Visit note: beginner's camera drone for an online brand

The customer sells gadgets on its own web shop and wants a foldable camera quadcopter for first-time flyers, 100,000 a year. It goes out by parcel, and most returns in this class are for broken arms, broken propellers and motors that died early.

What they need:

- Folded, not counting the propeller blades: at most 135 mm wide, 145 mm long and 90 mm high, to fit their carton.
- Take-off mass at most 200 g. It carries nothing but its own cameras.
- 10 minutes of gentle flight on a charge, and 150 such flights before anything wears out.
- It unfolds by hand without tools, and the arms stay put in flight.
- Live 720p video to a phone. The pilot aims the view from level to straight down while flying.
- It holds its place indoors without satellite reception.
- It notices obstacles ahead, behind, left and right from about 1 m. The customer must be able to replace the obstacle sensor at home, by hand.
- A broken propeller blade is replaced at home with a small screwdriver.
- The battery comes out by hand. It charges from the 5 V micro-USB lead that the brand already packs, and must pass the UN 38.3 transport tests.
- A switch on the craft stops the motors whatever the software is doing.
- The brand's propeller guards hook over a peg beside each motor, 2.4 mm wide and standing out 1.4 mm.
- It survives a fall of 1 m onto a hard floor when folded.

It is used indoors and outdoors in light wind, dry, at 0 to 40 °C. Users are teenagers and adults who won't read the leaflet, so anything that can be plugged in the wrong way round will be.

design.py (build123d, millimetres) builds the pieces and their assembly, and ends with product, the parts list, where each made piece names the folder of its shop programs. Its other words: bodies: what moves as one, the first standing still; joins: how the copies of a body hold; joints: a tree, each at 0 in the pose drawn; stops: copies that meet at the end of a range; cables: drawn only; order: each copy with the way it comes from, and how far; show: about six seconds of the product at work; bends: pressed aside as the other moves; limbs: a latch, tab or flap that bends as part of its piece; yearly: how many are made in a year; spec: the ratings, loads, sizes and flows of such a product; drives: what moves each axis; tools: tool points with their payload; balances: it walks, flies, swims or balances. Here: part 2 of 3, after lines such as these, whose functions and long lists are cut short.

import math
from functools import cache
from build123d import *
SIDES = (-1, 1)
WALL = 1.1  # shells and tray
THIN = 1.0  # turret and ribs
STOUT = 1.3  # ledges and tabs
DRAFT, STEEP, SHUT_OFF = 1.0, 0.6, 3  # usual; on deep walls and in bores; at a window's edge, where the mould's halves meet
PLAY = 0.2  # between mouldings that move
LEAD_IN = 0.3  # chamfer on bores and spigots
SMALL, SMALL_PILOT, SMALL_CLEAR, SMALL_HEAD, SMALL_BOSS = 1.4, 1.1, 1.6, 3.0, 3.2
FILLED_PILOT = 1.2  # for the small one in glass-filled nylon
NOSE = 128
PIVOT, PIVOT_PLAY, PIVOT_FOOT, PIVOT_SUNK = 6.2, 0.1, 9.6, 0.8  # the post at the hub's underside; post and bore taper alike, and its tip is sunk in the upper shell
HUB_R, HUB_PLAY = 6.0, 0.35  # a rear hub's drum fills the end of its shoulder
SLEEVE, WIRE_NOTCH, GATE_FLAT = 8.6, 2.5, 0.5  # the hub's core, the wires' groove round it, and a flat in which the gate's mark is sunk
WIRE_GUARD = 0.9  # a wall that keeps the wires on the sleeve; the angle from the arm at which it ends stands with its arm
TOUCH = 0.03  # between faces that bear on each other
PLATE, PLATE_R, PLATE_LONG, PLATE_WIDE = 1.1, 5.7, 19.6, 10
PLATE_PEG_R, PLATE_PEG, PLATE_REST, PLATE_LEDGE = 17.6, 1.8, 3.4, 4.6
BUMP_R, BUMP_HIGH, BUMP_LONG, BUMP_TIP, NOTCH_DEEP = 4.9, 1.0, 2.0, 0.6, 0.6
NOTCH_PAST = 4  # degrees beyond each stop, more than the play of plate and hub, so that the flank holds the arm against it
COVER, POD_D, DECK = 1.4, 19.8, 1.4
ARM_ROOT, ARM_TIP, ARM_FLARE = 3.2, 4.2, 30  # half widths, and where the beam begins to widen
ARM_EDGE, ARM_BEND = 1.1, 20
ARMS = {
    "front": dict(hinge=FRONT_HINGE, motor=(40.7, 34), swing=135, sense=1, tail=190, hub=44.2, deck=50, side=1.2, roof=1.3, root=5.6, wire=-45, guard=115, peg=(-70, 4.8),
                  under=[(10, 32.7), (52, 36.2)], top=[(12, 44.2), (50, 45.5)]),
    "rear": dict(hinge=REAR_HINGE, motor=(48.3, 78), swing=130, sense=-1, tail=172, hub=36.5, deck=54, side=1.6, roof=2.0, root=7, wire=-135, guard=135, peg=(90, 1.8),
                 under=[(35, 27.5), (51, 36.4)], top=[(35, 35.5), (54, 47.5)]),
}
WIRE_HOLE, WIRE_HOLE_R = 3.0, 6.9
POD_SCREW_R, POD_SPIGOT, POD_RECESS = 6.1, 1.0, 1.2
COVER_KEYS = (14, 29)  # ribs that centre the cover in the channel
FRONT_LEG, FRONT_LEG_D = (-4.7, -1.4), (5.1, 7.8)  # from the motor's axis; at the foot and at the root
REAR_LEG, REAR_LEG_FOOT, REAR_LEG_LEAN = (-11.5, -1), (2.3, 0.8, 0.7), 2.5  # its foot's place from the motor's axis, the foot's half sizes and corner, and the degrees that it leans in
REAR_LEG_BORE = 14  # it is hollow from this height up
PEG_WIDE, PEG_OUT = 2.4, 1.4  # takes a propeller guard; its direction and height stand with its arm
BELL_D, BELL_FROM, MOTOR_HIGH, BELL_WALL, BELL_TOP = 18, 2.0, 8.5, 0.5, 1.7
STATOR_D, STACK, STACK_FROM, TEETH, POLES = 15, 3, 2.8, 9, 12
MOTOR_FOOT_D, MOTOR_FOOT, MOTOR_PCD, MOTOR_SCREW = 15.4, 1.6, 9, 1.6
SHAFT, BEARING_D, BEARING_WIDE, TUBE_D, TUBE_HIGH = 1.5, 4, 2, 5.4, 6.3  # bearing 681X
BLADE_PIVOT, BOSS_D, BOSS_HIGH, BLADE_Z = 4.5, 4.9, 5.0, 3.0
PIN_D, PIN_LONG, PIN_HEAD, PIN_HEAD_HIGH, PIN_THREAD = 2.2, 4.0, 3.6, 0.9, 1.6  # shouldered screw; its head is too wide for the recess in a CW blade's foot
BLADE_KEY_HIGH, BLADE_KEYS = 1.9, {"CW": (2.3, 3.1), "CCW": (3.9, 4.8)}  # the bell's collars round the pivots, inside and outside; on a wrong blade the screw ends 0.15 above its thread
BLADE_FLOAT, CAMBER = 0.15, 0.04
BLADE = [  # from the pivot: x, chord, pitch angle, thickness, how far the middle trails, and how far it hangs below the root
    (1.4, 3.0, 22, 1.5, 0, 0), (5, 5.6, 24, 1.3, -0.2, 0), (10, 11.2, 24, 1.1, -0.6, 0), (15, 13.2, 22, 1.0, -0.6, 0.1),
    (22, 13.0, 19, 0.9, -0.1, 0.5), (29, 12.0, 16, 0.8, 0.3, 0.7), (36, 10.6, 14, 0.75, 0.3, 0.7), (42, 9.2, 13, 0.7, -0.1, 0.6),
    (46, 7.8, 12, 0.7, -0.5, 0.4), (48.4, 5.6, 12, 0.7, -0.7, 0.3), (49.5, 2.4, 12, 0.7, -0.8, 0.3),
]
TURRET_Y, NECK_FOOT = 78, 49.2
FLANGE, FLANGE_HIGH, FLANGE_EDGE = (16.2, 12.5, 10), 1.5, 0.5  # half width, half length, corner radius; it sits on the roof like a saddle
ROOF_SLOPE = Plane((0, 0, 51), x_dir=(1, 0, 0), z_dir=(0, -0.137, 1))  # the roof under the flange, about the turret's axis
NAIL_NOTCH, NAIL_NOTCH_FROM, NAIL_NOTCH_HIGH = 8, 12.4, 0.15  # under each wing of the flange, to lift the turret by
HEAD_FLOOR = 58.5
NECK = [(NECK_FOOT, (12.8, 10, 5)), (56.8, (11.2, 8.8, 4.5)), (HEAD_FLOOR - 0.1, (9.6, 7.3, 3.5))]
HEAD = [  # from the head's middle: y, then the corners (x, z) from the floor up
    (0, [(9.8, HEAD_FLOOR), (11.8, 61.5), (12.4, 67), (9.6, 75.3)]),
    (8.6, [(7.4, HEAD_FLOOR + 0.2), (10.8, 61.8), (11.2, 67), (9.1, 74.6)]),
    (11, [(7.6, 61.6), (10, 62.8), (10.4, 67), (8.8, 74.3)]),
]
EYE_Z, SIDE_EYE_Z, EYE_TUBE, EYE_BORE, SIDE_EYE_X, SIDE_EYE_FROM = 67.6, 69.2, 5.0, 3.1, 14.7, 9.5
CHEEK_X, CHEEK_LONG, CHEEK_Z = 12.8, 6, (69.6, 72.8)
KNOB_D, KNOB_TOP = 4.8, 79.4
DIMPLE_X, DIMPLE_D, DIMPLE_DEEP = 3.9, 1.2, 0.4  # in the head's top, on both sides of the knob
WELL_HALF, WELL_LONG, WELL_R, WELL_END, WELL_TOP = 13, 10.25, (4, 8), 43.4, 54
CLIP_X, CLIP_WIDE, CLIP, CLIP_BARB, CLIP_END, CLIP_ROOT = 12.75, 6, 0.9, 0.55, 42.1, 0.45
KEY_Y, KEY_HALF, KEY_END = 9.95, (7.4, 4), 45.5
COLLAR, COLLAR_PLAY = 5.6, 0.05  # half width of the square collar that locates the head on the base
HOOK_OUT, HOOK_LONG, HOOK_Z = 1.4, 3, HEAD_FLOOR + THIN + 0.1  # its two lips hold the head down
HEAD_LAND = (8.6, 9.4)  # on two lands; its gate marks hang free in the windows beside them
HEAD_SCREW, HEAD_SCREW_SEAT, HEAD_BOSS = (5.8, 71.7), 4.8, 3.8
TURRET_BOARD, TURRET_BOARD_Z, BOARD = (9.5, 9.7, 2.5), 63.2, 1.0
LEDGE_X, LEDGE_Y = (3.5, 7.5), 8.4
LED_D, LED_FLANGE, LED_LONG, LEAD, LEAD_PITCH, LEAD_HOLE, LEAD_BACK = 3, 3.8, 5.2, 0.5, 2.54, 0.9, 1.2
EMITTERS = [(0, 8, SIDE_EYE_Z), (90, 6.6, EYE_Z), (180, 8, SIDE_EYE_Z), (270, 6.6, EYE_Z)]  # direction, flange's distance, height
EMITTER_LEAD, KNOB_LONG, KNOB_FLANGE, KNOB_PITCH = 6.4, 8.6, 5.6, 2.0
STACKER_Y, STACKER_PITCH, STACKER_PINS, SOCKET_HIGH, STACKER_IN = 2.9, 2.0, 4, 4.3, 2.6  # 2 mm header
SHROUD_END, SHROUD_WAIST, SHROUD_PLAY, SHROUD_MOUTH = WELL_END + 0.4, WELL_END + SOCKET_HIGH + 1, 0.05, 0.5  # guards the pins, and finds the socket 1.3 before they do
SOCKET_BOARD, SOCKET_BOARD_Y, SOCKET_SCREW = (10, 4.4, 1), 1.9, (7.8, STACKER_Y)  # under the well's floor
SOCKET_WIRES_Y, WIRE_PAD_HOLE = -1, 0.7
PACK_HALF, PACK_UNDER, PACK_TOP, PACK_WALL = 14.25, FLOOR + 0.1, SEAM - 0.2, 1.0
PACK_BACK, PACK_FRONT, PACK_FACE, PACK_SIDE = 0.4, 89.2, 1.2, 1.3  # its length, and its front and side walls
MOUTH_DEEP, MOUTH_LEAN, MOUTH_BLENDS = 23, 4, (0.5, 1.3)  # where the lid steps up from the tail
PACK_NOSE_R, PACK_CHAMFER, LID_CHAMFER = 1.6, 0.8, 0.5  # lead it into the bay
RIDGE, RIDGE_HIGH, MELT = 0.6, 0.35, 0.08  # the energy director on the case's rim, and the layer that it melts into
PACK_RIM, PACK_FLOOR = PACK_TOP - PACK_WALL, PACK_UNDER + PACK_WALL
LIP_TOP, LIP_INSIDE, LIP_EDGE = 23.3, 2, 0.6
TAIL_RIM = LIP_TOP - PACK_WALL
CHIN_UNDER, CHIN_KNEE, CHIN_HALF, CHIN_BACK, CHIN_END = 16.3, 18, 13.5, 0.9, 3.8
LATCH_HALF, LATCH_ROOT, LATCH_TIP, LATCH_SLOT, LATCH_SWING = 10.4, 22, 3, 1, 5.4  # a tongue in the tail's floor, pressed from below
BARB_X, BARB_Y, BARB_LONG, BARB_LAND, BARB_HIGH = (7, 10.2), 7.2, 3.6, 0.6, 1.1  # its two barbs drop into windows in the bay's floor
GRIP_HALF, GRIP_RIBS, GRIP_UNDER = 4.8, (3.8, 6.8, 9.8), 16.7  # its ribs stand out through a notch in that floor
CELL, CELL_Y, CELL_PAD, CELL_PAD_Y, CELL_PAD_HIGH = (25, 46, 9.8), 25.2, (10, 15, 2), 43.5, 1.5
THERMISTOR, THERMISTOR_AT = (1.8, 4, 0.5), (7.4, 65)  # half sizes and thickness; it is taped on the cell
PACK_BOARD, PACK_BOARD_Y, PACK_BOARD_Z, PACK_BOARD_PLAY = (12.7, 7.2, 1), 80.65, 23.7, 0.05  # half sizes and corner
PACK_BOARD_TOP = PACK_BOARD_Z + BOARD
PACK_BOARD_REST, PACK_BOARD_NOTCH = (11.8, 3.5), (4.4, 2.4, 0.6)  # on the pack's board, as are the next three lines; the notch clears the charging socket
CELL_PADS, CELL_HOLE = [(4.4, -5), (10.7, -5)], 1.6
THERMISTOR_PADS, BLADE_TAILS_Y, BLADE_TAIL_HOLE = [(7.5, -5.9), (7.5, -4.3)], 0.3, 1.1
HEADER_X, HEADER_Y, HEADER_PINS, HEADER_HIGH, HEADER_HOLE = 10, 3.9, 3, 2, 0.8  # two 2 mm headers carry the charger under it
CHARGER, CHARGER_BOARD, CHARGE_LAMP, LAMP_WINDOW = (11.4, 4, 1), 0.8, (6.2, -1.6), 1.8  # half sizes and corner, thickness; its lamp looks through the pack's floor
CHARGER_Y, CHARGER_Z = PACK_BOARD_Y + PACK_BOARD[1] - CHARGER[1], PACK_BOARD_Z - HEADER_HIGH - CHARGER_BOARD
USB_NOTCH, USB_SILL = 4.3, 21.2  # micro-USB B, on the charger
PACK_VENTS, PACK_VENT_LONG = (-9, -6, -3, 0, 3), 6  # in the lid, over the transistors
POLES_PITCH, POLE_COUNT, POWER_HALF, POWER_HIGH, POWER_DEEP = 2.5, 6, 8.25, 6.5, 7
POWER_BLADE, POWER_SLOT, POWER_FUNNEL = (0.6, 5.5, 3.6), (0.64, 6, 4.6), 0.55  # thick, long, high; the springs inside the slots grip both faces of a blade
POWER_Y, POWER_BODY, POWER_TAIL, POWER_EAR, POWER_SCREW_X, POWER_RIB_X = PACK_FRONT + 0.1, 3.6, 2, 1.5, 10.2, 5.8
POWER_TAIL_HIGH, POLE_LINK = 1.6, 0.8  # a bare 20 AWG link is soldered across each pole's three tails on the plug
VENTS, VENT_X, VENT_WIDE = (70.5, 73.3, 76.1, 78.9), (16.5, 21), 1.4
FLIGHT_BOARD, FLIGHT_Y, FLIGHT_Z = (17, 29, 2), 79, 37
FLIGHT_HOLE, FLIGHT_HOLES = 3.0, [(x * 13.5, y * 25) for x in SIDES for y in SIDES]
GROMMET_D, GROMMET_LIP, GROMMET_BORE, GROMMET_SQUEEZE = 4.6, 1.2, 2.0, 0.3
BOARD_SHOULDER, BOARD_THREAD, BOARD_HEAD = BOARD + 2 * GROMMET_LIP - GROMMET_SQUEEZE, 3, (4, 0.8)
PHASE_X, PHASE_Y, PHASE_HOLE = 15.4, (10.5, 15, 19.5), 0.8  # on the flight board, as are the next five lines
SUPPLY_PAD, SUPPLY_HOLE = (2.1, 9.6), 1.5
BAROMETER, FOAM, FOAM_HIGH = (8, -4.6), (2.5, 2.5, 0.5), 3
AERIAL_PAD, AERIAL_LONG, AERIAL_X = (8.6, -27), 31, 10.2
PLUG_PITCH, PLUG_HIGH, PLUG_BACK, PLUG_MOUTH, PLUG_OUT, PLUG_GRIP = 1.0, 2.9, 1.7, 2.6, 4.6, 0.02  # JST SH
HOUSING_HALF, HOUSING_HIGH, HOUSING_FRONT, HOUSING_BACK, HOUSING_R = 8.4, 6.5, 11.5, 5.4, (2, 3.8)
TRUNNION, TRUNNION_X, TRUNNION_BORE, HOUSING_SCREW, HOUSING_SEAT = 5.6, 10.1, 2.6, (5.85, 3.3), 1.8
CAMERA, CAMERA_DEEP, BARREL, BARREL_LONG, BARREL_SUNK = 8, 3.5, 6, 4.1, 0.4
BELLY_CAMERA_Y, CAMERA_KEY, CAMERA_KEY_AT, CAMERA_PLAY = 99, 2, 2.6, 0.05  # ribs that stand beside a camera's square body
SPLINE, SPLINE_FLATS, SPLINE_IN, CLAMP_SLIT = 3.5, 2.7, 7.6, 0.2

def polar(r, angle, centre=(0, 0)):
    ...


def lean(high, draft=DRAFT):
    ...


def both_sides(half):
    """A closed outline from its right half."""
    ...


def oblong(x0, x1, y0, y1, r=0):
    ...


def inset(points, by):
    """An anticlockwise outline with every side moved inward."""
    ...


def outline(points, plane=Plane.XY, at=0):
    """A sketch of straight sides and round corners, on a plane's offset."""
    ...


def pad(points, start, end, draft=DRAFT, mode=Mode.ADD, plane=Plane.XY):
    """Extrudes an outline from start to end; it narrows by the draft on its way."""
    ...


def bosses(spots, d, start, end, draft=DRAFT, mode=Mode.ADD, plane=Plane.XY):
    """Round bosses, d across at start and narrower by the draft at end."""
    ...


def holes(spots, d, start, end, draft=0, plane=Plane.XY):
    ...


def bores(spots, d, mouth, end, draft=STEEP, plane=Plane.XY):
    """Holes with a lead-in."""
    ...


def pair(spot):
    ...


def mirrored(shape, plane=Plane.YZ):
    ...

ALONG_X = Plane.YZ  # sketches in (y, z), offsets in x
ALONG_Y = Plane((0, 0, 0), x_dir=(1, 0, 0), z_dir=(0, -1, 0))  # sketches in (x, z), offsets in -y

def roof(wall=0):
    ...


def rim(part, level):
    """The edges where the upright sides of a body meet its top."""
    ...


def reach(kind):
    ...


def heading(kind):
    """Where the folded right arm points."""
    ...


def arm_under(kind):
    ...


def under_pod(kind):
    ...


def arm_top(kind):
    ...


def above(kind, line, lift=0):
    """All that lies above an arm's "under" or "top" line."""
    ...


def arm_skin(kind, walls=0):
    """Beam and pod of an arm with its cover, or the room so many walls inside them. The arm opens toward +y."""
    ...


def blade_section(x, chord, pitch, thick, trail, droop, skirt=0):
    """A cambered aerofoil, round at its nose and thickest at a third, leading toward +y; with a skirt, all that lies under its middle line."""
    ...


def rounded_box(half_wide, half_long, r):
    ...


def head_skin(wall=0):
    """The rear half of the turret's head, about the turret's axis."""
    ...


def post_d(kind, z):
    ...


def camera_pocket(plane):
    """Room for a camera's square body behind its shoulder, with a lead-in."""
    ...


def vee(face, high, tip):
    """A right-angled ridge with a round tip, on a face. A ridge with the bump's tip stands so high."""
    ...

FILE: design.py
def make_detent_plate():
    half = PLATE_WIDE / 2
    with BuildPart() as plate:
        with BuildSketch():
            Circle(PLATE_R)
            add(outline(oblong(0, PLATE_LONG, -half, half, 1.5)))
            Circle((PIVOT + PLAY + 0.05) / 2, mode=Mode.SUBTRACT)
            with Locations((PLATE_PEG_R, 0)):
                Circle((PLATE_PEG + PLAY) / 2, mode=Mode.SUBTRACT)
        extrude(amount=PLATE)
        pad(vee(PLATE, BUMP_HIGH, BUMP_TIP), BUMP_R - BUMP_LONG / 2, BUMP_R + BUMP_LONG / 2, 0, plane=ALONG_X)
    return plate.part


def pod_screws(kind):
    return [(reach(kind), side * POD_SCREW_R) for side in SIDES]


def motor_screws(kind):
    return [(reach(kind) + side * MOTOR_PCD / 2, 0) for side in SIDES]


def wire_notch(kind, mode):
    """The wires leave the channel under the root, on the side toward which the arm opens."""
    foot = arm_under(kind) + COVER
    pad([(2, foot - 0.5), (HUB_R - 0.2, foot - 0.5), (HUB_R - 0.6, foot + WIRE_NOTCH, 1), (2, foot + WIRE_NOTCH)], -0.5, -ARM_ROOT - 1.5, 0, mode, ALONG_Y)


def hub_disc(start, end, draft):
    """A disc as wide as the hub, with the gate's flat at its back."""
    with BuildPart() as disc:
        bosses([(0, 0)], 2 * HUB_R, start, end, draft)
        pad(oblong(GATE_FLAT - HUB_R, HUB_R + 1, -HUB_R - 1, HUB_R + 1), start, end, draft, Mode.INTERSECT)
    return disc.part


@cache
def arm(kind):
    """An inverted channel, from its hub to the pod that carries the motor."""
    hub, top, deck, long = [(0, 0)], arm_top(kind), ARMS[kind]["deck"], reach(kind)
    foot, pod_foot, root = arm_under(kind) + COVER, under_pod(kind) + COVER, ARMS[kind]["root"]
    with BuildPart() as body:
        add(arm_skin(kind))
        add(above(kind, "under", COVER), mode=Mode.INTERSECT)
        with BuildPart() as peg:
            angle, high = ARMS[kind]["peg"]
            pad(oblong(POD_D / 2 - 2, POD_D / 2 + PEG_OUT, -PEG_WIDE / 2, PEG_WIDE / 2, 1), 0, high, plane=Plane(Pos(long, 0, pod_foot) * Rot(Z=angle)))
            fillet(peg.faces().sort_by(Axis.Z)[-1].edges(), 0.7)
        add(arm_skin(kind, 1), mode=Mode.SUBTRACT)
        half = ARM_ROOT - lean(top - ARM_EDGE - (foot - 2), STEEP)
        pad(oblong(0, root + 0.5, -half, half), top - ARM_EDGE, top, STEEP)  # square-edged beside the hub
        for y, start in ((ARM_ROOT - 0.8, foot + WIRE_NOTCH), (-0.5, foot)):  # the root is solid, except for the wires' way
            pad(oblong(0, root, 0.8 - ARM_ROOT, y), start, top - ARM_EDGE, -STEEP)
        wire_notch(kind, Mode.SUBTRACT)
        bosses(hub, SLEEVE, foot, foot + WIRE_NOTCH, 0)
        bosses(hub, SLEEVE, foot + WIRE_NOTCH, ARMS[kind]["hub"], STEEP)
        if kind == "rear":  # the drum over the wires' groove
            add(hub_disc(foot + WIRE_NOTCH, top, STEEP))
        bores(hub, post_d(kind, foot) + PIVOT_PLAY, foot, ARMS[kind]["hub"])
        bosses(pod_screws(kind), SMALL_BOSS, pod_foot + POD_SPIGOT, deck - DECK, -STEEP)
        for y0, y1 in ((POD_SCREW_R, POD_D / 2 - WALL + 0.1), (WALL - 0.1 - POD_D / 2, -POD_SCREW_R)):  # tie the bosses to the wall
            pad(oblong(long - THIN / 2, long + THIN / 2, y0, y1), pod_foot + POD_SPIGOT + PLAY, deck - DECK, -STEEP)
        bores(pod_screws(kind), FILLED_PILOT, pod_foot + POD_SPIGOT, pod_foot + 6.8)
        holes(motor_screws(kind), MOTOR_SCREW + 0.2, deck - DECK, deck)
        holes([(long, 0)], BEARING_D, deck - DECK, deck)
        holes([polar(WIRE_HOLE_R, ARMS[kind]["wire"], (long, 0))], WIRE_HOLE, deck - DECK, deck)
    return body.part


def under_line(kind, x):
    (x0, z0), (x1, z1) = ARMS[kind]["under"]
    return z0 + (z1 - z0) * min(max((x - x0) / (x1 - x0), 0), 1)


def detent(kind):
    """Where the plate's bump lies, seen from the folded arm."""
    return ARMS[kind]["sense"] * (ARMS[kind]["tail"] - heading(kind))


def front_leg(wall=0, mode=Mode.ADD):
    """The front leg, or with a wall the bore in it."""
    high = under_pod("front")
    taper = math.degrees(math.atan((FRONT_LEG_D[1] - FRONT_LEG_D[0]) / 2 / high))
    bosses([(reach("front") + FRONT_LEG[0], FRONT_LEG[1])], FRONT_LEG_D[0] - 2 * wall, wall, high + COVER + POD_SPIGOT + 0.5, -taper, mode)


def rear_leg(wall=0, mode=Mode.ADD):
    """The rear leg, or with a wall the bore in it. Its inner face has only the mould's draft"""
    axis = Plane(Pos(reach("rear") + REAR_LEG[0], REAR_LEG[1]) * Rot(X=-REAR_LEG_LEAN))
    taper, start = REAR_LEG_LEAN + STEEP, REAR_LEG_BORE if wall else 0
    pad(inset(rounded_box(*REAR_LEG_FOOT), wall - lean(start, taper)), start, under_pod("rear") + 1 + 2 * wall, -taper, mode, axis)


@cache
def cover(kind):
    """Closes the channel from below, and carries the leg, the hub's notched ring and the wires' guard."""
    under, pod_under, long = arm_under(kind), under_pod(kind), reach(kind)
    with BuildPart() as body:
        add(arm_skin(kind))
        add(above(kind, "under"), mode=Mode.INTERSECT)
        add(above(kind, "under", COVER), mode=Mode.SUBTRACT)
        add(hub_disc(under, under + COVER, 0))
        with BuildPart():
            start, top = ARM_ROOT + PLAY, under + COVER + WIRE_NOTCH - 0.1
            bosses([(0, 0)], 2 * HUB_R, under + COVER, top, STEEP)
            holes([(0, 0)], 2 * (HUB_R - WIRE_GUARD), under + COVER, top)
            pad([(0, 0), (0, start), (9, start), (9, 9), polar(10, ARMS[kind]["guard"])], under + COVER, top, 0, Mode.INTERSECT)
        bores([(0, 0)], PIVOT + PIVOT_PLAY, under, under + COVER)
        for angle in (detent(kind) + NOTCH_PAST, detent(kind) - ARMS[kind]["swing"] - NOTCH_PAST):
            pad(vee(under, NOTCH_DEEP, BUMP_TIP - 0.1), BUMP_R - BUMP_LONG / 2 - 0.15, HUB_R + 0.5, 0, Mode.SUBTRACT, ALONG_X.rotated((0, 0, angle)))
        for x in COVER_KEYS:
            half = ARM_ROOT - ARMS[kind]["side"] - PLAY
            pad(oblong(x - THIN / 2, x + THIN / 2, -half, half), under_line(kind, x) + COVER / 2, under_line(kind, x) + COVER + 0.8, 0)
        with BuildPart() as leg:
            if kind == "front":
                front_leg()
            else:
                rear_leg()
            fillet(leg.faces().sort_by(Axis.Z)[0].edges(), 0.6)
            add(above(kind, "under", COVER / 2), mode=Mode.SUBTRACT)
        bosses([(long, 0)], POD_D - 2 * WALL - 2 * PLAY, pod_under + COVER, pod_under + COVER + POD_SPIGOT, 10)  # centres it in the pod and stiffens the leg's root
        if kind == "front":
            front_leg(WALL, Mode.SUBTRACT)
        else:
            rear_leg(THIN, Mode.SUBTRACT)
        holes(pod_screws(kind), SMALL_HEAD, pod_under, pod_under + POD_RECESS)
        holes(pod_screws(kind), SMALL_CLEAR, pod_under, pod_under + 3)
    return body.part


def make_front_right_arm():
    return arm("front")


def make_front_left_arm():
    return mirrored(arm("front"), Plane.XZ)


def make_rear_left_arm():
    return arm("rear")


def make_rear_right_arm():
    return mirrored(arm("rear"), Plane.XZ)


def make_front_right_cover():
    return cover("front")


def make_front_left_cover():
    return mirrored(cover("front"), Plane.XZ)


def make_rear_left_cover():
    return cover("rear")


def make_rear_right_cover():
    return mirrored(cover("rear"), Plane.XZ)


def keyed_blade(way):
    """Drawn as it turns anticlockwise. Its foot fits into the collars of a CCW bell, or over those of a CW bell."""
    pivot, (inside, outside), step = [(0, 0)], BLADE_KEYS[way], BLADE_KEY_HIGH + PLAY / 2
    with BuildPart() as blade:
        loft([blade_section(*row) for row in BLADE])
        if way == "CCW":
            bosses(pivot, BOSS_D, BLADE_Z, step, STEEP)
            bosses(pivot, inside - 1.5 * PLAY, step, 0, STEEP)
        else:
            bosses(pivot, BOSS_D, BLADE_Z, 0, STEEP)
            holes(pivot, outside + 1.5 * PLAY, 0, step, STEEP)
        bosses(pivot, BOSS_D, BLADE_Z, BOSS_HIGH, STEEP)
        holes(pivot, PIN_D + PLAY, 0, BOSS_HIGH)
        holes(pivot, PIN_HEAD + PLAY, PIN_LONG - BLADE_FLOAT, BOSS_HIGH)
    return blade.part


def make_blade_ccw():
    return keyed_blade("CCW")


def make_blade_cw():
    return mirrored(keyed_blade("CW"), Plane.XZ)


# Turret


def neck(wall=0, mode=Mode.ADD):
    levels = [(NECK[0][0] - wall, NECK[0][1]), (NECK[1][0] - wall / 2, NECK[1][1]), (NECK[2][0] - wall, NECK[2][1])]
    loft([outline(inset(rounded_box(*size), wall), at=z) for z, size in levels], ruled=True, mode=mode)


def both_hands(points):
    return points, both_sides(points)[len(points):]


def hook_windows(top, mode):
    for points in both_hands(oblong(COLLAR, HEAD_LAND[0] - PLAY, -HOOK_LONG - 0.1, HOOK_LONG + 0.1)):
        pad(points, NECK[1][0] - 1, top, 0, mode)


def saddle(lift):
    """All that lies under the roof, raised by so much, about the turret's axis."""
    return Pos(0, -TURRET_Y, lift) * roof()


def nail_notch(side, out):
    """Under a wing of the flange, and down past the barb; it opens outward."""
    top, foot = ROOF_SLOPE.origin.Z + NAIL_NOTCH_HIGH, CLIP_END - 1
    rise = -ROOF_SLOPE.z_dir.Y / ROOF_SLOPE.z_dir.Z * NAIL_NOTCH / 2
    with BuildPart() as notch:
        pad([(-NAIL_NOTCH / 2, foot), (NAIL_NOTCH / 2, foot), (NAIL_NOTCH / 2, top + rise), (-NAIL_NOTCH / 2, top - rise)], side * NAIL_NOTCH_FROM, side * out, -DRAFT, plane=ALONG_X)
    return notch.part


def round_header(by):
    half = STACKER_PITCH / 2 + by
    return oblong(-half - (STACKER_PINS - 1) * STACKER_PITCH / 2, half + (STACKER_PINS - 1) * STACKER_PITCH / 2, STACKER_Y - half, STACKER_Y + half)


def shroud_throat():
    """The shroud's bore above its waist, where it holds the header's lower spacer."""
    pad(round_header(SHROUD_PLAY), SHROUD_WAIST, HEAD_FLOOR, -STEEP, Mode.SUBTRACT)


def make_turret_base():
    top, x = NECK[2][0], CLIP_X
    with BuildPart() as base:
        pad(rounded_box(*FLANGE), WELL_END, top, 0)
        add(saddle(FLANGE_HIGH), mode=Mode.INTERSECT)
        chamfer(rim(base.part, NECK_FOOT), FLANGE_EDGE)
        neck()
        neck(THIN, Mode.SUBTRACT)
        add([saddle(TOUCH), *(nail_notch(side, FLANGE[0] + 1) for side in SIDES)], mode=Mode.SUBTRACT)
        catch = WELL_END + PLAY - 0.1  # the barb's back slopes at 45 degrees, so that a pull lets it go
        barb = [(x - 0.05, CLIP_END), (x + CLIP_BARB, catch - CLIP_BARB - 0.15), (x + CLIP_BARB, catch - CLIP_BARB), (x, catch)]
        clip = [(x - CLIP - 0.05, CLIP_END), *barb, (x - lean(WELL_TOP - catch, STEEP), WELL_TOP), (x - CLIP - 0.2, WELL_TOP)]
        with BuildPart():
            for points in both_hands(clip):
                pad(points, -CLIP_WIDE, CLIP_WIDE, 0, plane=ALONG_Y)
            pad(rounded_box(FLANGE[0], CLIP_WIDE / 2, 0), WELL_TOP, CLIP_END, STEEP, Mode.INTERSECT)
            for side, half in zip(SIDES, KEY_HALF):
                pad(oblong(-half, half, *sorted((side * KEY_Y, side * (KEY_Y - WALL)))), KEY_END, WELL_TOP, -STEEP)
            split(bisect_by=ROOF_SLOPE.offset(FLANGE_HIGH / 2), keep=Keep.BOTTOM)
        fillet([base.edges().sort_by_distance((side * x, 0, ROOF_SLOPE.origin.Z + NAIL_NOTCH_HIGH))[0] for side in SIDES], CLIP_ROOT)
        pad(round_header(SHROUD_PLAY + WALL), SHROUD_END, top - THIN / 2, -STEEP)
        shroud_throat()
        pad(round_header(SHROUD_PLAY), SHROUD_WAIST, SHROUD_END, -STEEP, Mode.SUBTRACT)
        pad(round_header(SHROUD_PLAY + SHROUD_MOUTH), SHROUD_END, SHROUD_END + SHROUD_MOUTH, 45, Mode.SUBTRACT)
        hook_windows(top, Mode.SUBTRACT)
        for points in both_hands(oblong(*HEAD_LAND, -HOOK_LONG, HOOK_LONG)):
            pad(points, top, HEAD_FLOOR, 0)
        pad(rounded_box(COLLAR, COLLAR, 0.6), top, HOOK_Z + STOUT, 0)
        pad(rounded_box(COLLAR + HOOK_OUT, HOOK_LONG, 0), HOOK_Z, HOOK_Z + STOUT, 0)
        pad(rounded_box(COLLAR - WALL, COLLAR - WALL, 0.3), top, HOOK_Z + STOUT, -DRAFT, Mode.SUBTRACT)
    return base.part


def head_openings(mode):
    """The half holes along the seam of the head."""
    for side in SIDES:
        bosses([(0, SIDE_EYE_Z)], EYE_BORE, side * SIDE_EYE_FROM, side * (SIDE_EYE_X + 0.5), 0, mode, ALONG_X)
    bosses([(0, 0)], KNOB_D + 0.1, SIDE_EYE_Z, KNOB_TOP, 0, mode)
    bosses(pair((DIMPLE_X, 0)), DIMPLE_D, HEAD[0][1][-1][1] - DIMPLE_DEEP, KNOB_TOP, 0, mode)
    half = COLLAR + COLLAR_PLAY + lean(COLLAR + 1, STEEP)
    pad(oblong(-half, half, HEAD_FLOOR - 1, HEAD_FLOOR + 2), -1, COLLAR + COLLAR_PLAY, STEEP, mode, ALONG_Y)


def head_recesses():
    holes(pair(HEAD_SCREW), SMALL_HEAD, HEAD_SCREW_SEAT, HEAD[2][0] + 1, -STEEP, ALONG_Y)


def head_half(screwed_from_here):
    end, (x, z) = HEAD[2][0], HEAD_SCREW
    with BuildPart() as half:
        add(head_skin())
        with BuildPart():
            bosses([(0, SIDE_EYE_Z)], EYE_TUBE, -SIDE_EYE_X, SIDE_EYE_X, 0, plane=ALONG_X)
            split(bisect_by=ALONG_Y, keep=Keep.TOP)
        pad(oblong(-CHEEK_X, CHEEK_X, *CHEEK_Z, 0.6), 0, CHEEK_LONG, plane=ALONG_Y)
        pad(oblong(-CHEEK_X + 0.2, CHEEK_X - 0.2, EYE_Z - 1, CHEEK_Z[0] + 0.5, 0.6), 0, CHEEK_LONG + 1.6, plane=ALONG_Y)
        bosses([(0, EYE_Z)], EYE_TUBE + 0.4, end - 0.5, end + 0.6, 10, plane=ALONG_Y)
        add(head_skin(THIN), mode=Mode.SUBTRACT)
        with BuildPart():
            for side in SIDES:
                left, right, under = side * x - HEAD_BOSS / 2, side * x + HEAD_BOSS / 2, z - HEAD_BOSS / 2
                pad([(left, under, 1.5), (right, under, 1.5), (right, z + 5), (left, z + 5)], 0, end, -STEEP, plane=ALONG_Y)
                for low in (TURRET_BOARD_Z - STOUT - 0.05, TURRET_BOARD_Z + BOARD + 0.05):  # ledges under and over the board
                    pad(oblong(*sorted(side * u for u in LEDGE_X), low, low + STOUT), LEDGE_Y, end, 0, plane=ALONG_Y)
            shelf = KNOB_TOP - KNOB_LONG - 0.05  # carries the receiver and shades it from the emitters
            pad(oblong(-x, x, shelf - THIN, shelf), 0, end, -STEEP, plane=ALONG_Y)
            if screwed_from_here:
                bosses(pair(HEAD_SCREW), SMALL_HEAD + 2 * THIN, HEAD_SCREW_SEAT - THIN, end, -STEEP, plane=ALONG_Y)
            add(head_skin(THIN / 2), mode=Mode.INTERSECT)
        head_openings(Mode.SUBTRACT)
        holes([(0, EYE_Z)], EYE_BORE, end - 2, end + 1, plane=ALONG_Y)
        pad(rounded_box(KNOB_PITCH + LEAD, LEAD, 0), shelf - THIN - 0.1, shelf + 0.1, 0, Mode.SUBTRACT)
        if screwed_from_here:
            head_recesses()
            holes(pair(HEAD_SCREW), SMALL_CLEAR, HEAD_SCREW_SEAT, 0, -STEEP, ALONG_Y)
        else:
            bores(pair(HEAD_SCREW), SMALL_PILOT, 0, 8, plane=ALONG_Y)
    return half.part


def make_turret_head_rear():
    return head_half(False)


def make_turret_head_front():
    return head_half(True)


def bare_board(edge, drilled, thick=BOARD):
    with BuildPart() as board:
        pad(edge, 0, thick, 0)
        for spots, d in drilled:
            holes(spots, d, 0, thick)
    return board.part


def emitter_leads(angle, distance):
    return [polar(side * LEAD_PITCH / 2, angle + 90, polar(distance - LEAD_BACK, angle)) for side in SIDES]


def row(count, pitch):
    return [(k - (count - 1) / 2) * pitch for k in range(count)]


def stacker_pins():
    return [(x, STACKER_Y) for x in row(STACKER_PINS, STACKER_PITCH)]


def receiver_leads():
    return [(x, 0) for x in row(3, KNOB_PITCH)]


def make_turret_board():
    emitters = [spot for angle, distance, _ in EMITTERS for spot in emitter_leads(angle, distance)]
    return bare_board(rounded_box(*TURRET_BOARD), [(emitters + receiver_leads() + stacker_pins(), LEAD_HOLE)])


def socket_wires():
    return [(x, SOCKET_WIRES_Y - SOCKET_BOARD_Y) for x in row(STACKER_PINS, STACKER_PITCH)]


def socket_board_holes():
    return pair((SOCKET_SCREW[0], SOCKET_SCREW[1] - SOCKET_BOARD_Y))


def make_socket_board():
    return bare_board(rounded_box(*SOCKET_BOARD), [(socket_board_holes(), SMALL_CLEAR), (socket_wires(), WIRE_PAD_HOLE)])


def phase_pads(x, y):
    """The three pads of the motor on side x, at the front (y = 1) or the rear (-1)."""
    return [(x * PHASE_X, y * along) for along in PHASE_Y]


def make_flight_board():
    phases = [spot for x in SIDES for y in SIDES for spot in phase_pads(x, y)]
    return bare_board(rounded_box(*FLIGHT_BOARD), [(FLIGHT_HOLES, FLIGHT_HOLE), (phases + [AERIAL_PAD], PHASE_HOLE), (pair(SUPPLY_PAD), SUPPLY_HOLE)])


def pole_pins(side):
    """The three tails of the plus (side 1) or the minus pole (-1)."""
    return [(x, BLADE_TAILS_Y) for x in row(POLE_COUNT, POLES_PITCH) if x * side > 0]


def header_pins(side, board_y=PACK_BOARD_Y):
    """On the board whose middle lies at board_y."""
    return [(side * HEADER_X, PACK_BOARD_Y + HEADER_Y + y - board_y) for y in row(HEADER_PINS, STACKER_PITCH)]


def pack_board_edge():
    (x, y, r), (half, end, cutter) = PACK_BOARD, PACK_BOARD_NOTCH
    return both_sides([(x, -y, r), (x, y, r), (half, y, cutter), (half, end, cutter)])


def make_battery_board():
    return bare_board(pack_board_edge(), [(pole_pins(-1) + pole_pins(1), BLADE_TAIL_HOLE), (CELL_PADS, CELL_HOLE), (THERMISTOR_PADS, WIRE_PAD_HOLE),
                                          (header_pins(-1) + header_pins(1), HEADER_HOLE)])


def make_charger_board():
    return bare_board(rounded_box(*CHARGER), [(header_pins(-1, CHARGER_Y) + header_pins(1, CHARGER_Y), HEADER_HOLE)], CHARGER_BOARD)


# Nose camera, about its tilt axis


def housing_screws():
    return [HOUSING_SCREW, (-HOUSING_SCREW[0], -HOUSING_SCREW[1])]


@cache
def housing_skin(way, wall=0):
    """The front (way 1) or the rear (-1) half."""
    with BuildPart() as body:
        pad(inset(rounded_box(HOUSING_HALF, HOUSING_HIGH, HOUSING_R[0]), wall), way * wall, -way * ((HOUSING_FRONT if way > 0 else HOUSING_BACK) - wall), 0.8, plane=ALONG_Y)
        if way > 0:
            chamfer(body.faces().sort_by(Axis.Y)[-1].edges(), 1 - 0.6 * wall)
        else:
            back, high, r = wall - HOUSING_BACK, HOUSING_HIGH - wall, HOUSING_R[1] - wall
            side = [(back, 0.1 - high, r), (3, -high - 0.2), (3, high + 0.2), (back, high - 0.1, r)]
            pad(side, -HOUSING_HALF - 1, HOUSING_HALF + 1, 0, Mode.INTERSECT, ALONG_X)
    return body.part

def spline(start, end, mode, play=0):
    with BuildSketch(ALONG_X.offset(start)) as section:
        Circle(SPLINE / 2 + play)
        Rectangle(SPLINE_FLATS, SPLINE + 1, mode=Mode.INTERSECT)
    extrude(section.sketch, end - start, dir=(1, 0, 0), mode=mode)


def trunnion_bores(mode):
    bosses([(0, 0)], TRUNNION_BORE, -TRUNNION_X - 0.5, 0, 0, mode, ALONG_X)
    spline(0, TRUNNION_X + 0.5, mode, 0.02)


def clamp_slit(mode):
    """The halves stand apart on the servo's side, so that the screw draws them onto its flats."""
    pad(oblong(HOUSING_SCREW[0] - 3.5, TRUNNION_X + 1, -HOUSING_HIGH - 1, HOUSING_HIGH + 1), -1, CLAMP_SLIT, 0, mode, ALONG_Y)


def housing_recesses():
    holes(housing_screws(), SMALL_HEAD, HOUSING_SEAT, HOUSING_BACK + 1, -STEEP, ALONG_Y)


def housing_half(way):
    with BuildPart() as half:
        add(housing_skin(way))
        with BuildPart():
            bosses([(0, 0)], TRUNNION, -TRUNNION_X, TRUNNION_X, 0, plane=ALONG_X)
            split(bisect_by=ALONG_Y, keep=Keep.BOTTOM if way > 0 else Keep.TOP)
        add(housing_skin(way, WALL), mode=Mode.SUBTRACT)
        with BuildPart():
            if way > 0:
                bosses(housing_screws(), SMALL_BOSS, 0, -HOUSING_FRONT, -STEEP, plane=ALONG_Y)
                bosses([(0, 0)], BARREL + PLAY + 2 * THIN, BARREL_SUNK + BARREL_LONG - HOUSING_FRONT, -HOUSING_FRONT, -DRAFT, plane=ALONG_Y)
                for x in (-CAMERA_KEY_AT, CAMERA_KEY_AT):  # clock the camera
                    pad(oblong(x - THIN / 2, x + THIN / 2, -HOUSING_HIGH, HOUSING_HIGH), BARREL_SUNK + BARREL_LONG + CAMERA_KEY - HOUSING_FRONT, -HOUSING_FRONT, -STEEP, plane=ALONG_Y)
            else:
                bosses(housing_screws(), SMALL_HEAD + 2 * WALL, 0, HOUSING_BACK, -STEEP, plane=ALONG_Y)
            add(housing_skin(way, WALL / 2), mode=Mode.INTERSECT)
        trunnion_bores(Mode.SUBTRACT)
        if way > 0:
            bores([(0, 0)], BARREL + PLAY, BARREL_SUNK + BARREL_LONG - HOUSING_FRONT, -HOUSING_FRONT, plane=ALONG_Y)
            camera_pocket(ALONG_Y.offset(BARREL_SUNK + BARREL_LONG - HOUSING_FRONT))
            bores(housing_screws(), SMALL_PILOT, 0, -8, plane=ALONG_Y)
        else:
            clamp_slit(Mode.SUBTRACT)
            housing_recesses()
            holes(housing_screws(), SMALL_CLEAR, 0, HOUSING_SEAT, plane=ALONG_Y)
    return half.part


def make_camera_housing_front():
    return housing_half(1)


def make_camera_housing_rear():
    return housing_half(-1)


# Battery pack


def pack_plan():
    return both_sides([(PACK_HALF, PACK_BACK, 0.8), (PACK_HALF, PACK_FRONT, PACK_NOSE_R)])


def under_lid(wall=0):
    """All that lies under the lid's upper face, or so far below it."""
    step = [(MOUTH_DEEP + lean(PACK_TOP - LIP_TOP, MOUTH_LEAN), PACK_TOP, MOUTH_BLENDS[1]), (MOUTH_DEEP, LIP_TOP, MOUTH_BLENDS[0])]
    with BuildPart() as room:
        pad(inset([(-NOSE, -NOSE), (NOSE, -NOSE), (NOSE, PACK_TOP), *step, (-NOSE, LIP_TOP)], wall), -NOSE, NOSE, 0, plane=ALONG_X)
    return room.part


def pack_half(z):
    return PACK_HALF - lean(PACK_RIM - z, STEEP)


def pack_room(back, front, mode, walls=1):
    half = PACK_HALF - walls * PACK_SIDE
    pad(oblong(-half, half, back, front, 0.5), PACK_RIM, PACK_UNDER + walls * PACK_WALL, STEEP, mode)


def pack_notches(mode):
    """The front wall is open from the rim down, for the blade socket over the board and the charging socket under it."""
    for half, sill in ((POWER_HALF + 0.15, PACK_BOARD_TOP - 0.1), (USB_NOTCH, USB_SILL)):
        pad(oblong(-half, half, PACK_FRONT - PACK_FACE - 0.2, PACK_FRONT + 0.5), sill, PACK_RIM, -SHUT_OFF, mode)


def nose_chamfer(z, size, way, mode=Mode.SUBTRACT):
    """Across the pack's front edge at the top (way 1) or the bottom (-1)."""
    pad([(PACK_FRONT - size, z), (PACK_FRONT + 0.1, z), (PACK_FRONT + 0.1, z - way * (size + 0.1))], -PACK_HALF - 1, PACK_HALF + 1, 0, mode, ALONG_X)


def on_pack_board(spot):
    return spot[0], spot[1] + PACK_BOARD_Y


def weld_seam(section):
    """A section, from the rim's outer edge inward, along both sides of the case and of its tail."""
    with BuildPart() as seam:
        for z, back, front in ((PACK_RIM, CELL_Y + 0.5, PACK_FRONT - PACK_NOSE_R - 0.2), (TAIL_RIM, LIP_INSIDE + 1, LATCH_ROOT - 1)):
            for points in both_hands([(pack_half(z) - u, z - MELT + v) for u, v in section]):
                pad(points, -back, -front, 0, plane=ALONG_Y)
    return seam.part


def melt_layer():
    return weld_seam([(-0.1, 0), (-0.1, MELT), (PACK_SIDE + 0.1, MELT), (PACK_SIDE + 0.1, 0)])


def moulded_battery_case():
    """The case before welding: an energy director stands on its rim in place of the melt."""
    with BuildPart() as case:
        add(make_battery_case())
        add(melt_layer(), mode=Mode.SUBTRACT)
        add(weld_seam([((PACK_SIDE - RIDGE) / 2, 0), (PACK_SIDE / 2, RIDGE_HIGH), ((PACK_SIDE + RIDGE) / 2, 0)]))
    return case.part


def lip():
    """The end of the pack's tail, from the chin to the lid's level."""
    def level(z, half=None, back=None):
        shrunk = PACK_HALF - pack_half(z)
        return outline(both_sides([(half or pack_half(z), back or PACK_BACK + shrunk, 0.8 - shrunk), (half or pack_half(z), CHIN_END - shrunk)]), at=z)

    with BuildPart() as body:
        loft([level(PACK_UNDER), level(CHIN_KNEE), level(CHIN_UNDER, CHIN_HALF, CHIN_BACK)], ruled=True)
        half = LATCH_HALF + LATCH_SLOT + 1
        pad(oblong(-half, half, LIP_INSIDE, CHIN_END + 1, 0.5), PACK_UNDER, CHIN_UNDER, -STEEP, Mode.SUBTRACT)
        with BuildPart() as crest:
            extrude(level(TAIL_RIM), LIP_TOP - TAIL_RIM, dir=(0, 0, 1))
            split(bisect_by=ALONG_Y.offset(-LIP_INSIDE), keep=Keep.TOP)
            fillet([e for e in crest.edges().group_by(Axis.Z)[-1] if e.center().Y < LIP_INSIDE - 0.1], LIP_EDGE)
    return body.part


def latch():
    """Slots free the tongue from the tail's floor; its barbs and ribs hang under it."""
    out = LATCH_HALF + LATCH_SLOT
    slot = both_sides([(out, LIP_INSIDE + 0.1, 0.5), (out, LATCH_ROOT, 0.45), (LATCH_HALF, LATCH_ROOT, 0.45), (LATCH_HALF, LATCH_TIP, 0.5)])
    pad(slot, PACK_UNDER, PACK_FLOOR, 0, Mode.SUBTRACT)
    barb = [(BARB_Y, PACK_UNDER), (BARB_Y, PACK_UNDER - BARB_HIGH), (BARB_Y + BARB_LAND, PACK_UNDER - BARB_HIGH), (BARB_Y + BARB_LONG, PACK_UNDER)]
    for side in SIDES:
        pad(barb, side * BARB_X[0], side * BARB_X[1], 0, plane=ALONG_X)
    for y in GRIP_RIBS:
        pad(oblong(-GRIP_HALF, GRIP_HALF, y - STOUT / 2, y + STOUT / 2), PACK_UNDER, GRIP_UNDER, STEEP)


def make_battery_case():
    """As welded."""
    with BuildPart() as case:
        pad(pack_plan(), PACK_RIM, PACK_UNDER, STEEP)
        add(under_lid(PACK_WALL), mode=Mode.INTERSECT)
        add(lip())
        pack_room(LATCH_ROOT + STOUT, PACK_FRONT - PACK_FACE, Mode.SUBTRACT)
        pad(oblong(PACK_SIDE - pack_half(TAIL_RIM), pack_half(TAIL_RIM) - PACK_SIDE, LIP_INSIDE, LATCH_ROOT + 0.2, 0.5), TAIL_RIM, PACK_FLOOR, STEEP, Mode.SUBTRACT)
        latch()
        y = on_pack_board(PACK_BOARD_REST)[1]
        for points in both_hands(oblong(CHARGER[0] + PLAY, PACK_HALF - 0.6, y - STOUT / 2, y + STOUT / 2)):  # carry the board
            pad(points, PACK_BOARD_Z, PACK_FLOOR - 0.1, -STEEP)
        y = PACK_BOARD_Y - PACK_BOARD[1] - PACK_BOARD_PLAY  # a bulkhead parts it from the cell, and takes the push of the blades
        pad(oblong(-PACK_HALF + 0.6, PACK_HALF - 0.6, y - THIN, y + 0.5), PACK_BOARD_Z, PACK_FLOOR - 0.1, -STEEP)
        pad([(y - THIN, PACK_BOARD_Z), (y, PACK_BOARD_Z), (y, PACK_BOARD_TOP), (y - LEAD_IN, PACK_BOARD_TOP + 0.6), (y - THIN, PACK_BOARD_TOP + 0.6)], -PACK_HALF + 0.6, PACK_HALF - 0.6, 0, plane=ALONG_X)
        y = CHARGER_Y - CHARGER[1] - PLAY  # a rib behind the charger takes the push of the charging plug
        pad(oblong(-USB_NOTCH, USB_NOTCH, y - STOUT, y), PACK_FLOOR, CHARGER_Z + CHARGER_BOARD, STEEP)
        holes([(CHARGE_LAMP[0], CHARGER_Y + CHARGE_LAMP[1])], LAMP_WINDOW, PACK_UNDER, PACK_FLOOR)
        pack_notches(Mode.SUBTRACT)
        nose_chamfer(PACK_UNDER, PACK_CHAMFER + PACK_HALF - pack_half(PACK_UNDER), -1)
    return case.part


def make_battery_lid():
    """It steps down behind the cell, and its low end is the floor of the bay's mouth."""
    with BuildPart() as lid:
        pad(inset(pack_plan(), -lean(PACK_WALL, STEEP)), PACK_TOP, PACK_UNDER, STEEP)
        add(under_lid(), mode=Mode.INTERSECT)
        add(under_lid(PACK_WALL), mode=Mode.SUBTRACT)
        split(bisect_by=ALONG_Y.offset(-LIP_INSIDE - TOUCH), keep=Keep.BOTTOM)
        inner = PACK_HALF - PACK_SIDE - 0.1
        for points in both_hands(oblong(inner - THIN, inner, CELL_Y + 0.5, PACK_FRONT - PACK_FACE - 0.6)):  # locate it for welding
            pad(points, PACK_RIM, PACK_RIM - 0.7, 0)
        bosses(pair(on_pack_board(PACK_BOARD_REST)), 1.6, PACK_BOARD_TOP, PACK_RIM, -STEEP)
        nose_chamfer(PACK_TOP, LID_CHAMFER, 1)
        with BuildSketch(Plane.XY.offset(PACK_RIM)):
            with Locations(*[on_pack_board((x, -PACK_VENT_LONG / 2)) for x in PACK_VENTS]):
                SlotOverall(PACK_VENT_LONG, VENT_WIDE, rotation=90)
        extrude(amount=PACK_WALL, mode=Mode.SUBTRACT)
    return lid.part


def make_cell_pad():  # the lid squeezes it by a third
    with BuildPart() as foam:
        pad(rounded_box(*CELL_PAD), 0, CELL_PAD_HIGH, 0)
    return foam.part


def make_barometer_foam():
    with BuildPart() as foam:
        pad(rounded_box(*FOAM), 0, FOAM_HIGH, 0)
    return foam.part


# Bought parts

CENTRE = [(0, 0)]


def screw(d, long, head, high, point):
    """A pan head screw with a cross recess."""
    with BuildPart() as body:
        with BuildSketch(Plane.XZ):
            add(outline([(0, -long), (d * 0.15 if point > d / 2 else d * 0.38, -long), (d / 2, point - long), (d / 2, 0), (head / 2, 0), (head / 2, high, high / 2), (0, high)]))
        revolve(axis=Axis.Z)
        cross_recess(d, high)
    return body.part


def cross_recess(d, top):
    for long, wide in ((0.55 * d, 0.12 * d), (0.12 * d, 0.55 * d)):
        pad(rounded_box(long, wide, 0), top, top - 0.4 * d, 0, Mode.SUBTRACT)


def tapping_screw(d, long):
    return screw(d, long, 1.9 * d, 0.83 * d, 0.8 * d)


def make_motor_screw():
    return screw(MOTOR_SCREW, DECK + MOTOR_FOOT, 2 * MOTOR_SCREW, 1.3, 0.2)


def shoulder_screw(thread, shoulder_size, head):
    """Each is (diameter, length); the shoulder seats on z = 0."""
    top = shoulder_size[1] + head[1]
    with BuildPart() as body:
        bosses(CENTRE, thread[0], 0, -thread[1], 0)
        bosses(CENTRE, shoulder_size[0], 0, shoulder_size[1], 0)
        bosses(CENTRE, head[0], shoulder_size[1], top, 0)
        cross_recess(thread[0], top)
    return body.part


def make_blade_screw():
    return shoulder_screw((PIN_THREAD, PIN_THREAD), (PIN_D, PIN_LONG), (PIN_HEAD, PIN_HEAD_HIGH))


def make_board_screw():
    return shoulder_screw((SMALL, BOARD_THREAD), (GROMMET_BORE, BOARD_SHOULDER), BOARD_HEAD)


def make_motor_base():
    with BuildPart() as base:
        bosses(CENTRE, MOTOR_FOOT_D, 0, MOTOR_FOOT, 0)
        holes([polar(MOTOR_FOOT_D / 2 - 0.4, 45 + 90 * k) for k in range(4)], 5.2, 0, MOTOR_FOOT)
        bosses(CENTRE, TUBE_D, MOTOR_FOOT, TUBE_HIGH, 0)
        holes([polar(MOTOR_PCD / 2, 90 * k) for k in range(4)], MOTOR_SCREW, 0, MOTOR_FOOT)
        holes(CENTRE, BEARING_D - 0.8, 0, TUBE_HIGH)
        holes(CENTRE, BEARING_D, 0, 1 + BEARING_WIDE)
        holes(CENTRE, BEARING_D, TUBE_HIGH - BEARING_WIDE, TUBE_HIGH)
    return base.part


@cache
def make_motor_stator():
    with BuildPart() as stator:
        with BuildSketch(Plane.XY.offset(STACK_FROM)):
            Circle(STATOR_D / 2)
            Circle(STATOR_D / 2 - 0.6, mode=Mode.SUBTRACT)
            with PolarLocations(STATOR_D / 2, TEETH, 180 / TEETH):
                Rectangle(2, 1.1, mode=Mode.SUBTRACT)
            with PolarLocations(5.2, TEETH):
                Rectangle(3.8, 1.6)
            Circle(TUBE_D / 2 + 0.9)
            Circle(TUBE_D / 2, mode=Mode.SUBTRACT)
        extrude(amount=STACK)
    return stator.part


def make_motor_windings():
    with BuildPart() as coils:
        for k in range(TEETH):
            plane = ALONG_X.rotated((0, 0, 360 * k / TEETH))
            pad(oblong(-1.5, 1.5, STACK_FROM - 0.9, STACK_FROM + STACK + 0.7, 0.8), 3.7, 6.7, 0, plane=plane)
        add(make_motor_stator(), mode=Mode.SUBTRACT)
    return coils.part


def make_motor_bearing():
    with BuildPart() as bearing:
        bosses(CENTRE, BEARING_D, 0, BEARING_WIDE, 0)
        holes(CENTRE, SHAFT + 0.02, 0, BEARING_WIDE)
    return bearing.part


def keyed_bell(way):
    """Its collars admit only blades of its own hand."""
    ceiling, (inside, outside) = MOTOR_HIGH - BELL_TOP, BLADE_KEYS[way]
    with BuildPart() as bell:
        bosses(CENTRE, BELL_D, BELL_FROM, MOTOR_HIGH, 0)
        chamfer(bell.edges().sort_by(Axis.Z)[-1], 0.5)
        holes(CENTRE, BELL_D - 2 * BELL_WALL, BELL_FROM, ceiling)
        with BuildSketch(Plane.XY.offset(ceiling)):  # air windows
            with PolarLocations(5.8, 2, 60):
                RectangleRounded(3, 3.2, 1)
            with PolarLocations(5.8, 2, 120):
                RectangleRounded(3, 3.2, 1)
        extrude(amount=BELL_TOP, mode=Mode.SUBTRACT)
        holes(pair((BLADE_PIVOT, 0)), PIN_THREAD, ceiling, MOTOR_HIGH)
        holes(CENTRE, SHAFT, ceiling, MOTOR_HIGH)
        bosses(pair((BLADE_PIVOT, 0)), outside, MOTOR_HIGH, MOTOR_HIGH + BLADE_KEY_HIGH, 0)
        holes(pair((BLADE_PIVOT, 0)), inside, MOTOR_HIGH, MOTOR_HIGH + BLADE_KEY_HIGH)
    return bell.part


def make_motor_bell_cw():
    return keyed_bell("CW")


def make_motor_bell_ccw():
    return keyed_bell("CCW")


def make_motor_magnets():
    with BuildPart() as ring:
        with BuildSketch(Plane.XY.offset(STACK_FROM - 0.2)):
            Circle(BELL_D / 2 - BELL_WALL)
            Circle(STATOR_D / 2 + 0.2, mode=Mode.SUBTRACT)
            with PolarLocations(STATOR_D / 2 + 0.3, POLES):
                Rectangle(1, 0.7, mode=Mode.SUBTRACT)
        extrude(amount=STACK + 0.4)
    return ring.part


def make_motor_shaft():
    with BuildPart() as shaft:
        bosses(CENTRE, SHAFT, 0.2, MOTOR_HIGH + 0.6, 0)
        bosses(CENTRE, SHAFT + 1, 0.6, 0.95, 0)  # its clip
        bosses(CENTRE, SHAFT + 0.8, TUBE_HIGH + 0.02, MOTOR_HIGH - BELL_TOP, 0)
    return shaft.part


def diode(d, flange, long, plane):
    """A domed diode that stands on a plane."""
    with BuildPart() as dome:
        with BuildSketch(Plane(plane.origin, x_dir=plane.x_dir, z_dir=-plane.y_dir)):
            add(outline([(0, 0), (flange / 2, 0), (flange / 2, 1), (d / 2, 1), (d / 2, long, d / 2 - 0.05), (0, long)]))
        revolve(axis=Axis(plane.origin, plane.z_dir))
    return dome.part


def make_infrared_emitter():
    with BuildPart() as led:
        add(diode(LED_D, LED_FLANGE, LED_LONG, ALONG_X))
        back, half = -LEAD_BACK, LEAD / 2
        for side in SIDES:
            lead = [(back - half, -EMITTER_LEAD), (back + half, -EMITTER_LEAD), (back + half, -half), (0.1, -half), (0.1, half), (back - half, half, 0.4)]
            pad(lead, side * LEAD_PITCH / 2 - half, side * LEAD_PITCH / 2 + half, 0, plane=ALONG_Y)
    return led.part


def leaded(d, flange, long, leads, spots):
    with BuildPart() as led:
        add(diode(d, flange, long, Plane.XY))
        for x, _ in spots:
            pad(oblong(x - LEAD / 2, x + LEAD / 2, -LEAD / 2, LEAD / 2), 0, -leads, 0)
    return led.part


def make_infrared_receiver():
    return leaded(KNOB_D, KNOB_FLANGE, KNOB_LONG, KNOB_TOP - KNOB_LONG - TURRET_BOARD_Z + 0.8, receiver_leads())


def make_lamp():
    return leaded(LED_D, LED_FLANGE, LED_LONG, 3, pair((LEAD_PITCH / 2, 0)))


def make_turret_plug():
    half, drop = STACKER_PINS * STACKER_PITCH / 2, TURRET_BOARD_Z - WELL_END - SOCKET_HIGH
    long = drop + STACKER_IN
    with BuildPart() as header:
        for top in (0, 2.1 - drop):
            pad(rounded_box(half, STACKER_PITCH / 2, 0.2), top, top - 2, 0)
        for x in row(STACKER_PINS, STACKER_PITCH):
            pad(oblong(x - LEAD / 2, x + LEAD / 2, -LEAD / 2, LEAD / 2), BOARD + 0.6, -long, 0)
    return header.part


def make_turret_socket():
    with BuildPart() as socket:
        pad(rounded_box(STACKER_PINS * STACKER_PITCH / 2, STACKER_PITCH / 2, 0), 0, SOCKET_HIGH, 0)
        for x in row(STACKER_PINS, STACKER_PITCH):
            pad(inset(oblong(x - LEAD / 2, x + LEAD / 2, -LEAD / 2, LEAD / 2), PLUG_GRIP), SOCKET_HIGH, 0.3, 0, Mode.SUBTRACT)
            pad(oblong(x - LEAD, x + LEAD, -LEAD, LEAD), SOCKET_HIGH, SOCKET_HIGH - 0.3, 40, Mode.SUBTRACT)
    return socket.part


def make_battery_socket():
    """It stands on z = 0, with its mouth toward +y at y = 0."""
    (wide, deep, high), tail = POWER_SLOT, PACK_BOARD_Y + BLADE_TAILS_Y - PACK_FRONT
    with BuildPart() as socket:
        pad(oblong(-POWER_HALF, POWER_HALF, -POWER_DEEP, 0), 0, POWER_HIGH, 0)
        for x in row(POLE_COUNT, POLES_PITCH):
            slot = oblong(x - wide / 2, x + wide / 2, (POWER_HIGH - high) / 2, (POWER_HIGH + high) / 2)
            pad(slot, 0, deep, 0, Mode.SUBTRACT, ALONG_Y)
            pad(inset(slot, -POWER_FUNNEL), 0, 2 * POWER_FUNNEL, math.degrees(math.atan(0.5)), Mode.SUBTRACT, ALONG_Y)
            leg = [(tail - 0.4, -BOARD - 0.6), (tail + 0.4, -BOARD - 0.6), (tail + 0.4, 1), (-POWER_DEEP, 1), (-POWER_DEEP, 3), (tail - 0.4, 3, 0.8)]
            pad(leg, x - POWER_BLADE[0] / 2, x + POWER_BLADE[0] / 2, 0, plane=ALONG_X)
    return socket.part


def make_battery_plug():
    """It stands on z = 0, with its blades toward -y from y = 0."""
    (thick, long, high), middle = POWER_BLADE, POWER_HIGH / 2
    with BuildPart() as plug:
        pad(oblong(-POWER_HALF, POWER_HALF, 0, POWER_BODY), 0, POWER_HIGH, 0)
        pad(oblong(-POWER_SCREW_X - POWER_BODY / 2, POWER_SCREW_X + POWER_BODY / 2, 0, POWER_BODY, 1), 0, POWER_EAR, 0)
        holes(pair((POWER_SCREW_X, POWER_BODY / 2)), SMALL_CLEAR, 0, POWER_EAR)
        for x in row(POLE_COUNT, POLES_PITCH):
            blade = [(x - thick / 6, -long), (x + thick / 6, -long), (x + thick / 2, 0.8 - long), (x + thick / 2, 0), (x - thick / 2, 0), (x - thick / 2, 0.8 - long)]
            pad(blade, middle - high / 2, middle + high / 2, 0)
            pad(oblong(x - thick / 2, x + thick / 2, POWER_BODY, POWER_BODY + POWER_TAIL), middle - POWER_TAIL_HIGH / 2, middle + POWER_TAIL_HIGH / 2, 0)
    return plug.part


def make_charger_header():
    """Its spacer stands on z = 0."""
    with BuildPart() as header:
        pad(rounded_box(STACKER_PITCH / 2, HEADER_PINS * STACKER_PITCH / 2, 0), 0, HEADER_HIGH, 0)
        for y in row(HEADER_PINS, STACKER_PITCH):
            pad(oblong(-LEAD / 2, LEAD / 2, y - LEAD / 2, y + LEAD / 2), -CHARGER_BOARD - 0.2, HEADER_HIGH + BOARD + 0.6, 0)
    return header.part


def make_thermistor():
    with BuildPart() as film:
        pad(rounded_box(*THERMISTOR[:2], 1), 0, THERMISTOR[2], 0)
    return film.part


def plug_nose(pins, mode):
    half = (pins * PLUG_PITCH + 0.8) / 2 + (PLUG_GRIP if mode == Mode.ADD else 0)
    pad([(-half, 0.4), (half, 0.4), (half, 2), (half - 0.5, 2.5), (-half + 0.5, 2.5), (-half, 2)], -0.5, PLUG_MOUTH, 0, mode, ALONG_Y)


def wire_socket(pins):
    half = pins * PLUG_PITCH / 2 + 1
    with BuildPart() as socket:
        pad(oblong(-half, half, -PLUG_MOUTH, PLUG_BACK), 0, PLUG_HIGH, 0)
        plug_nose(pins, Mode.SUBTRACT)
    return socket.part


def wire_plug(pins):
    half = pins * PLUG_PITCH / 2 + 1
    with BuildPart() as plug:
        plug_nose(pins, Mode.ADD)
        pad(oblong(-half, half, -PLUG_OUT, -PLUG_MOUTH, 0.3), 0.2, PLUG_HIGH - 0.1, 0)
    return plug.part
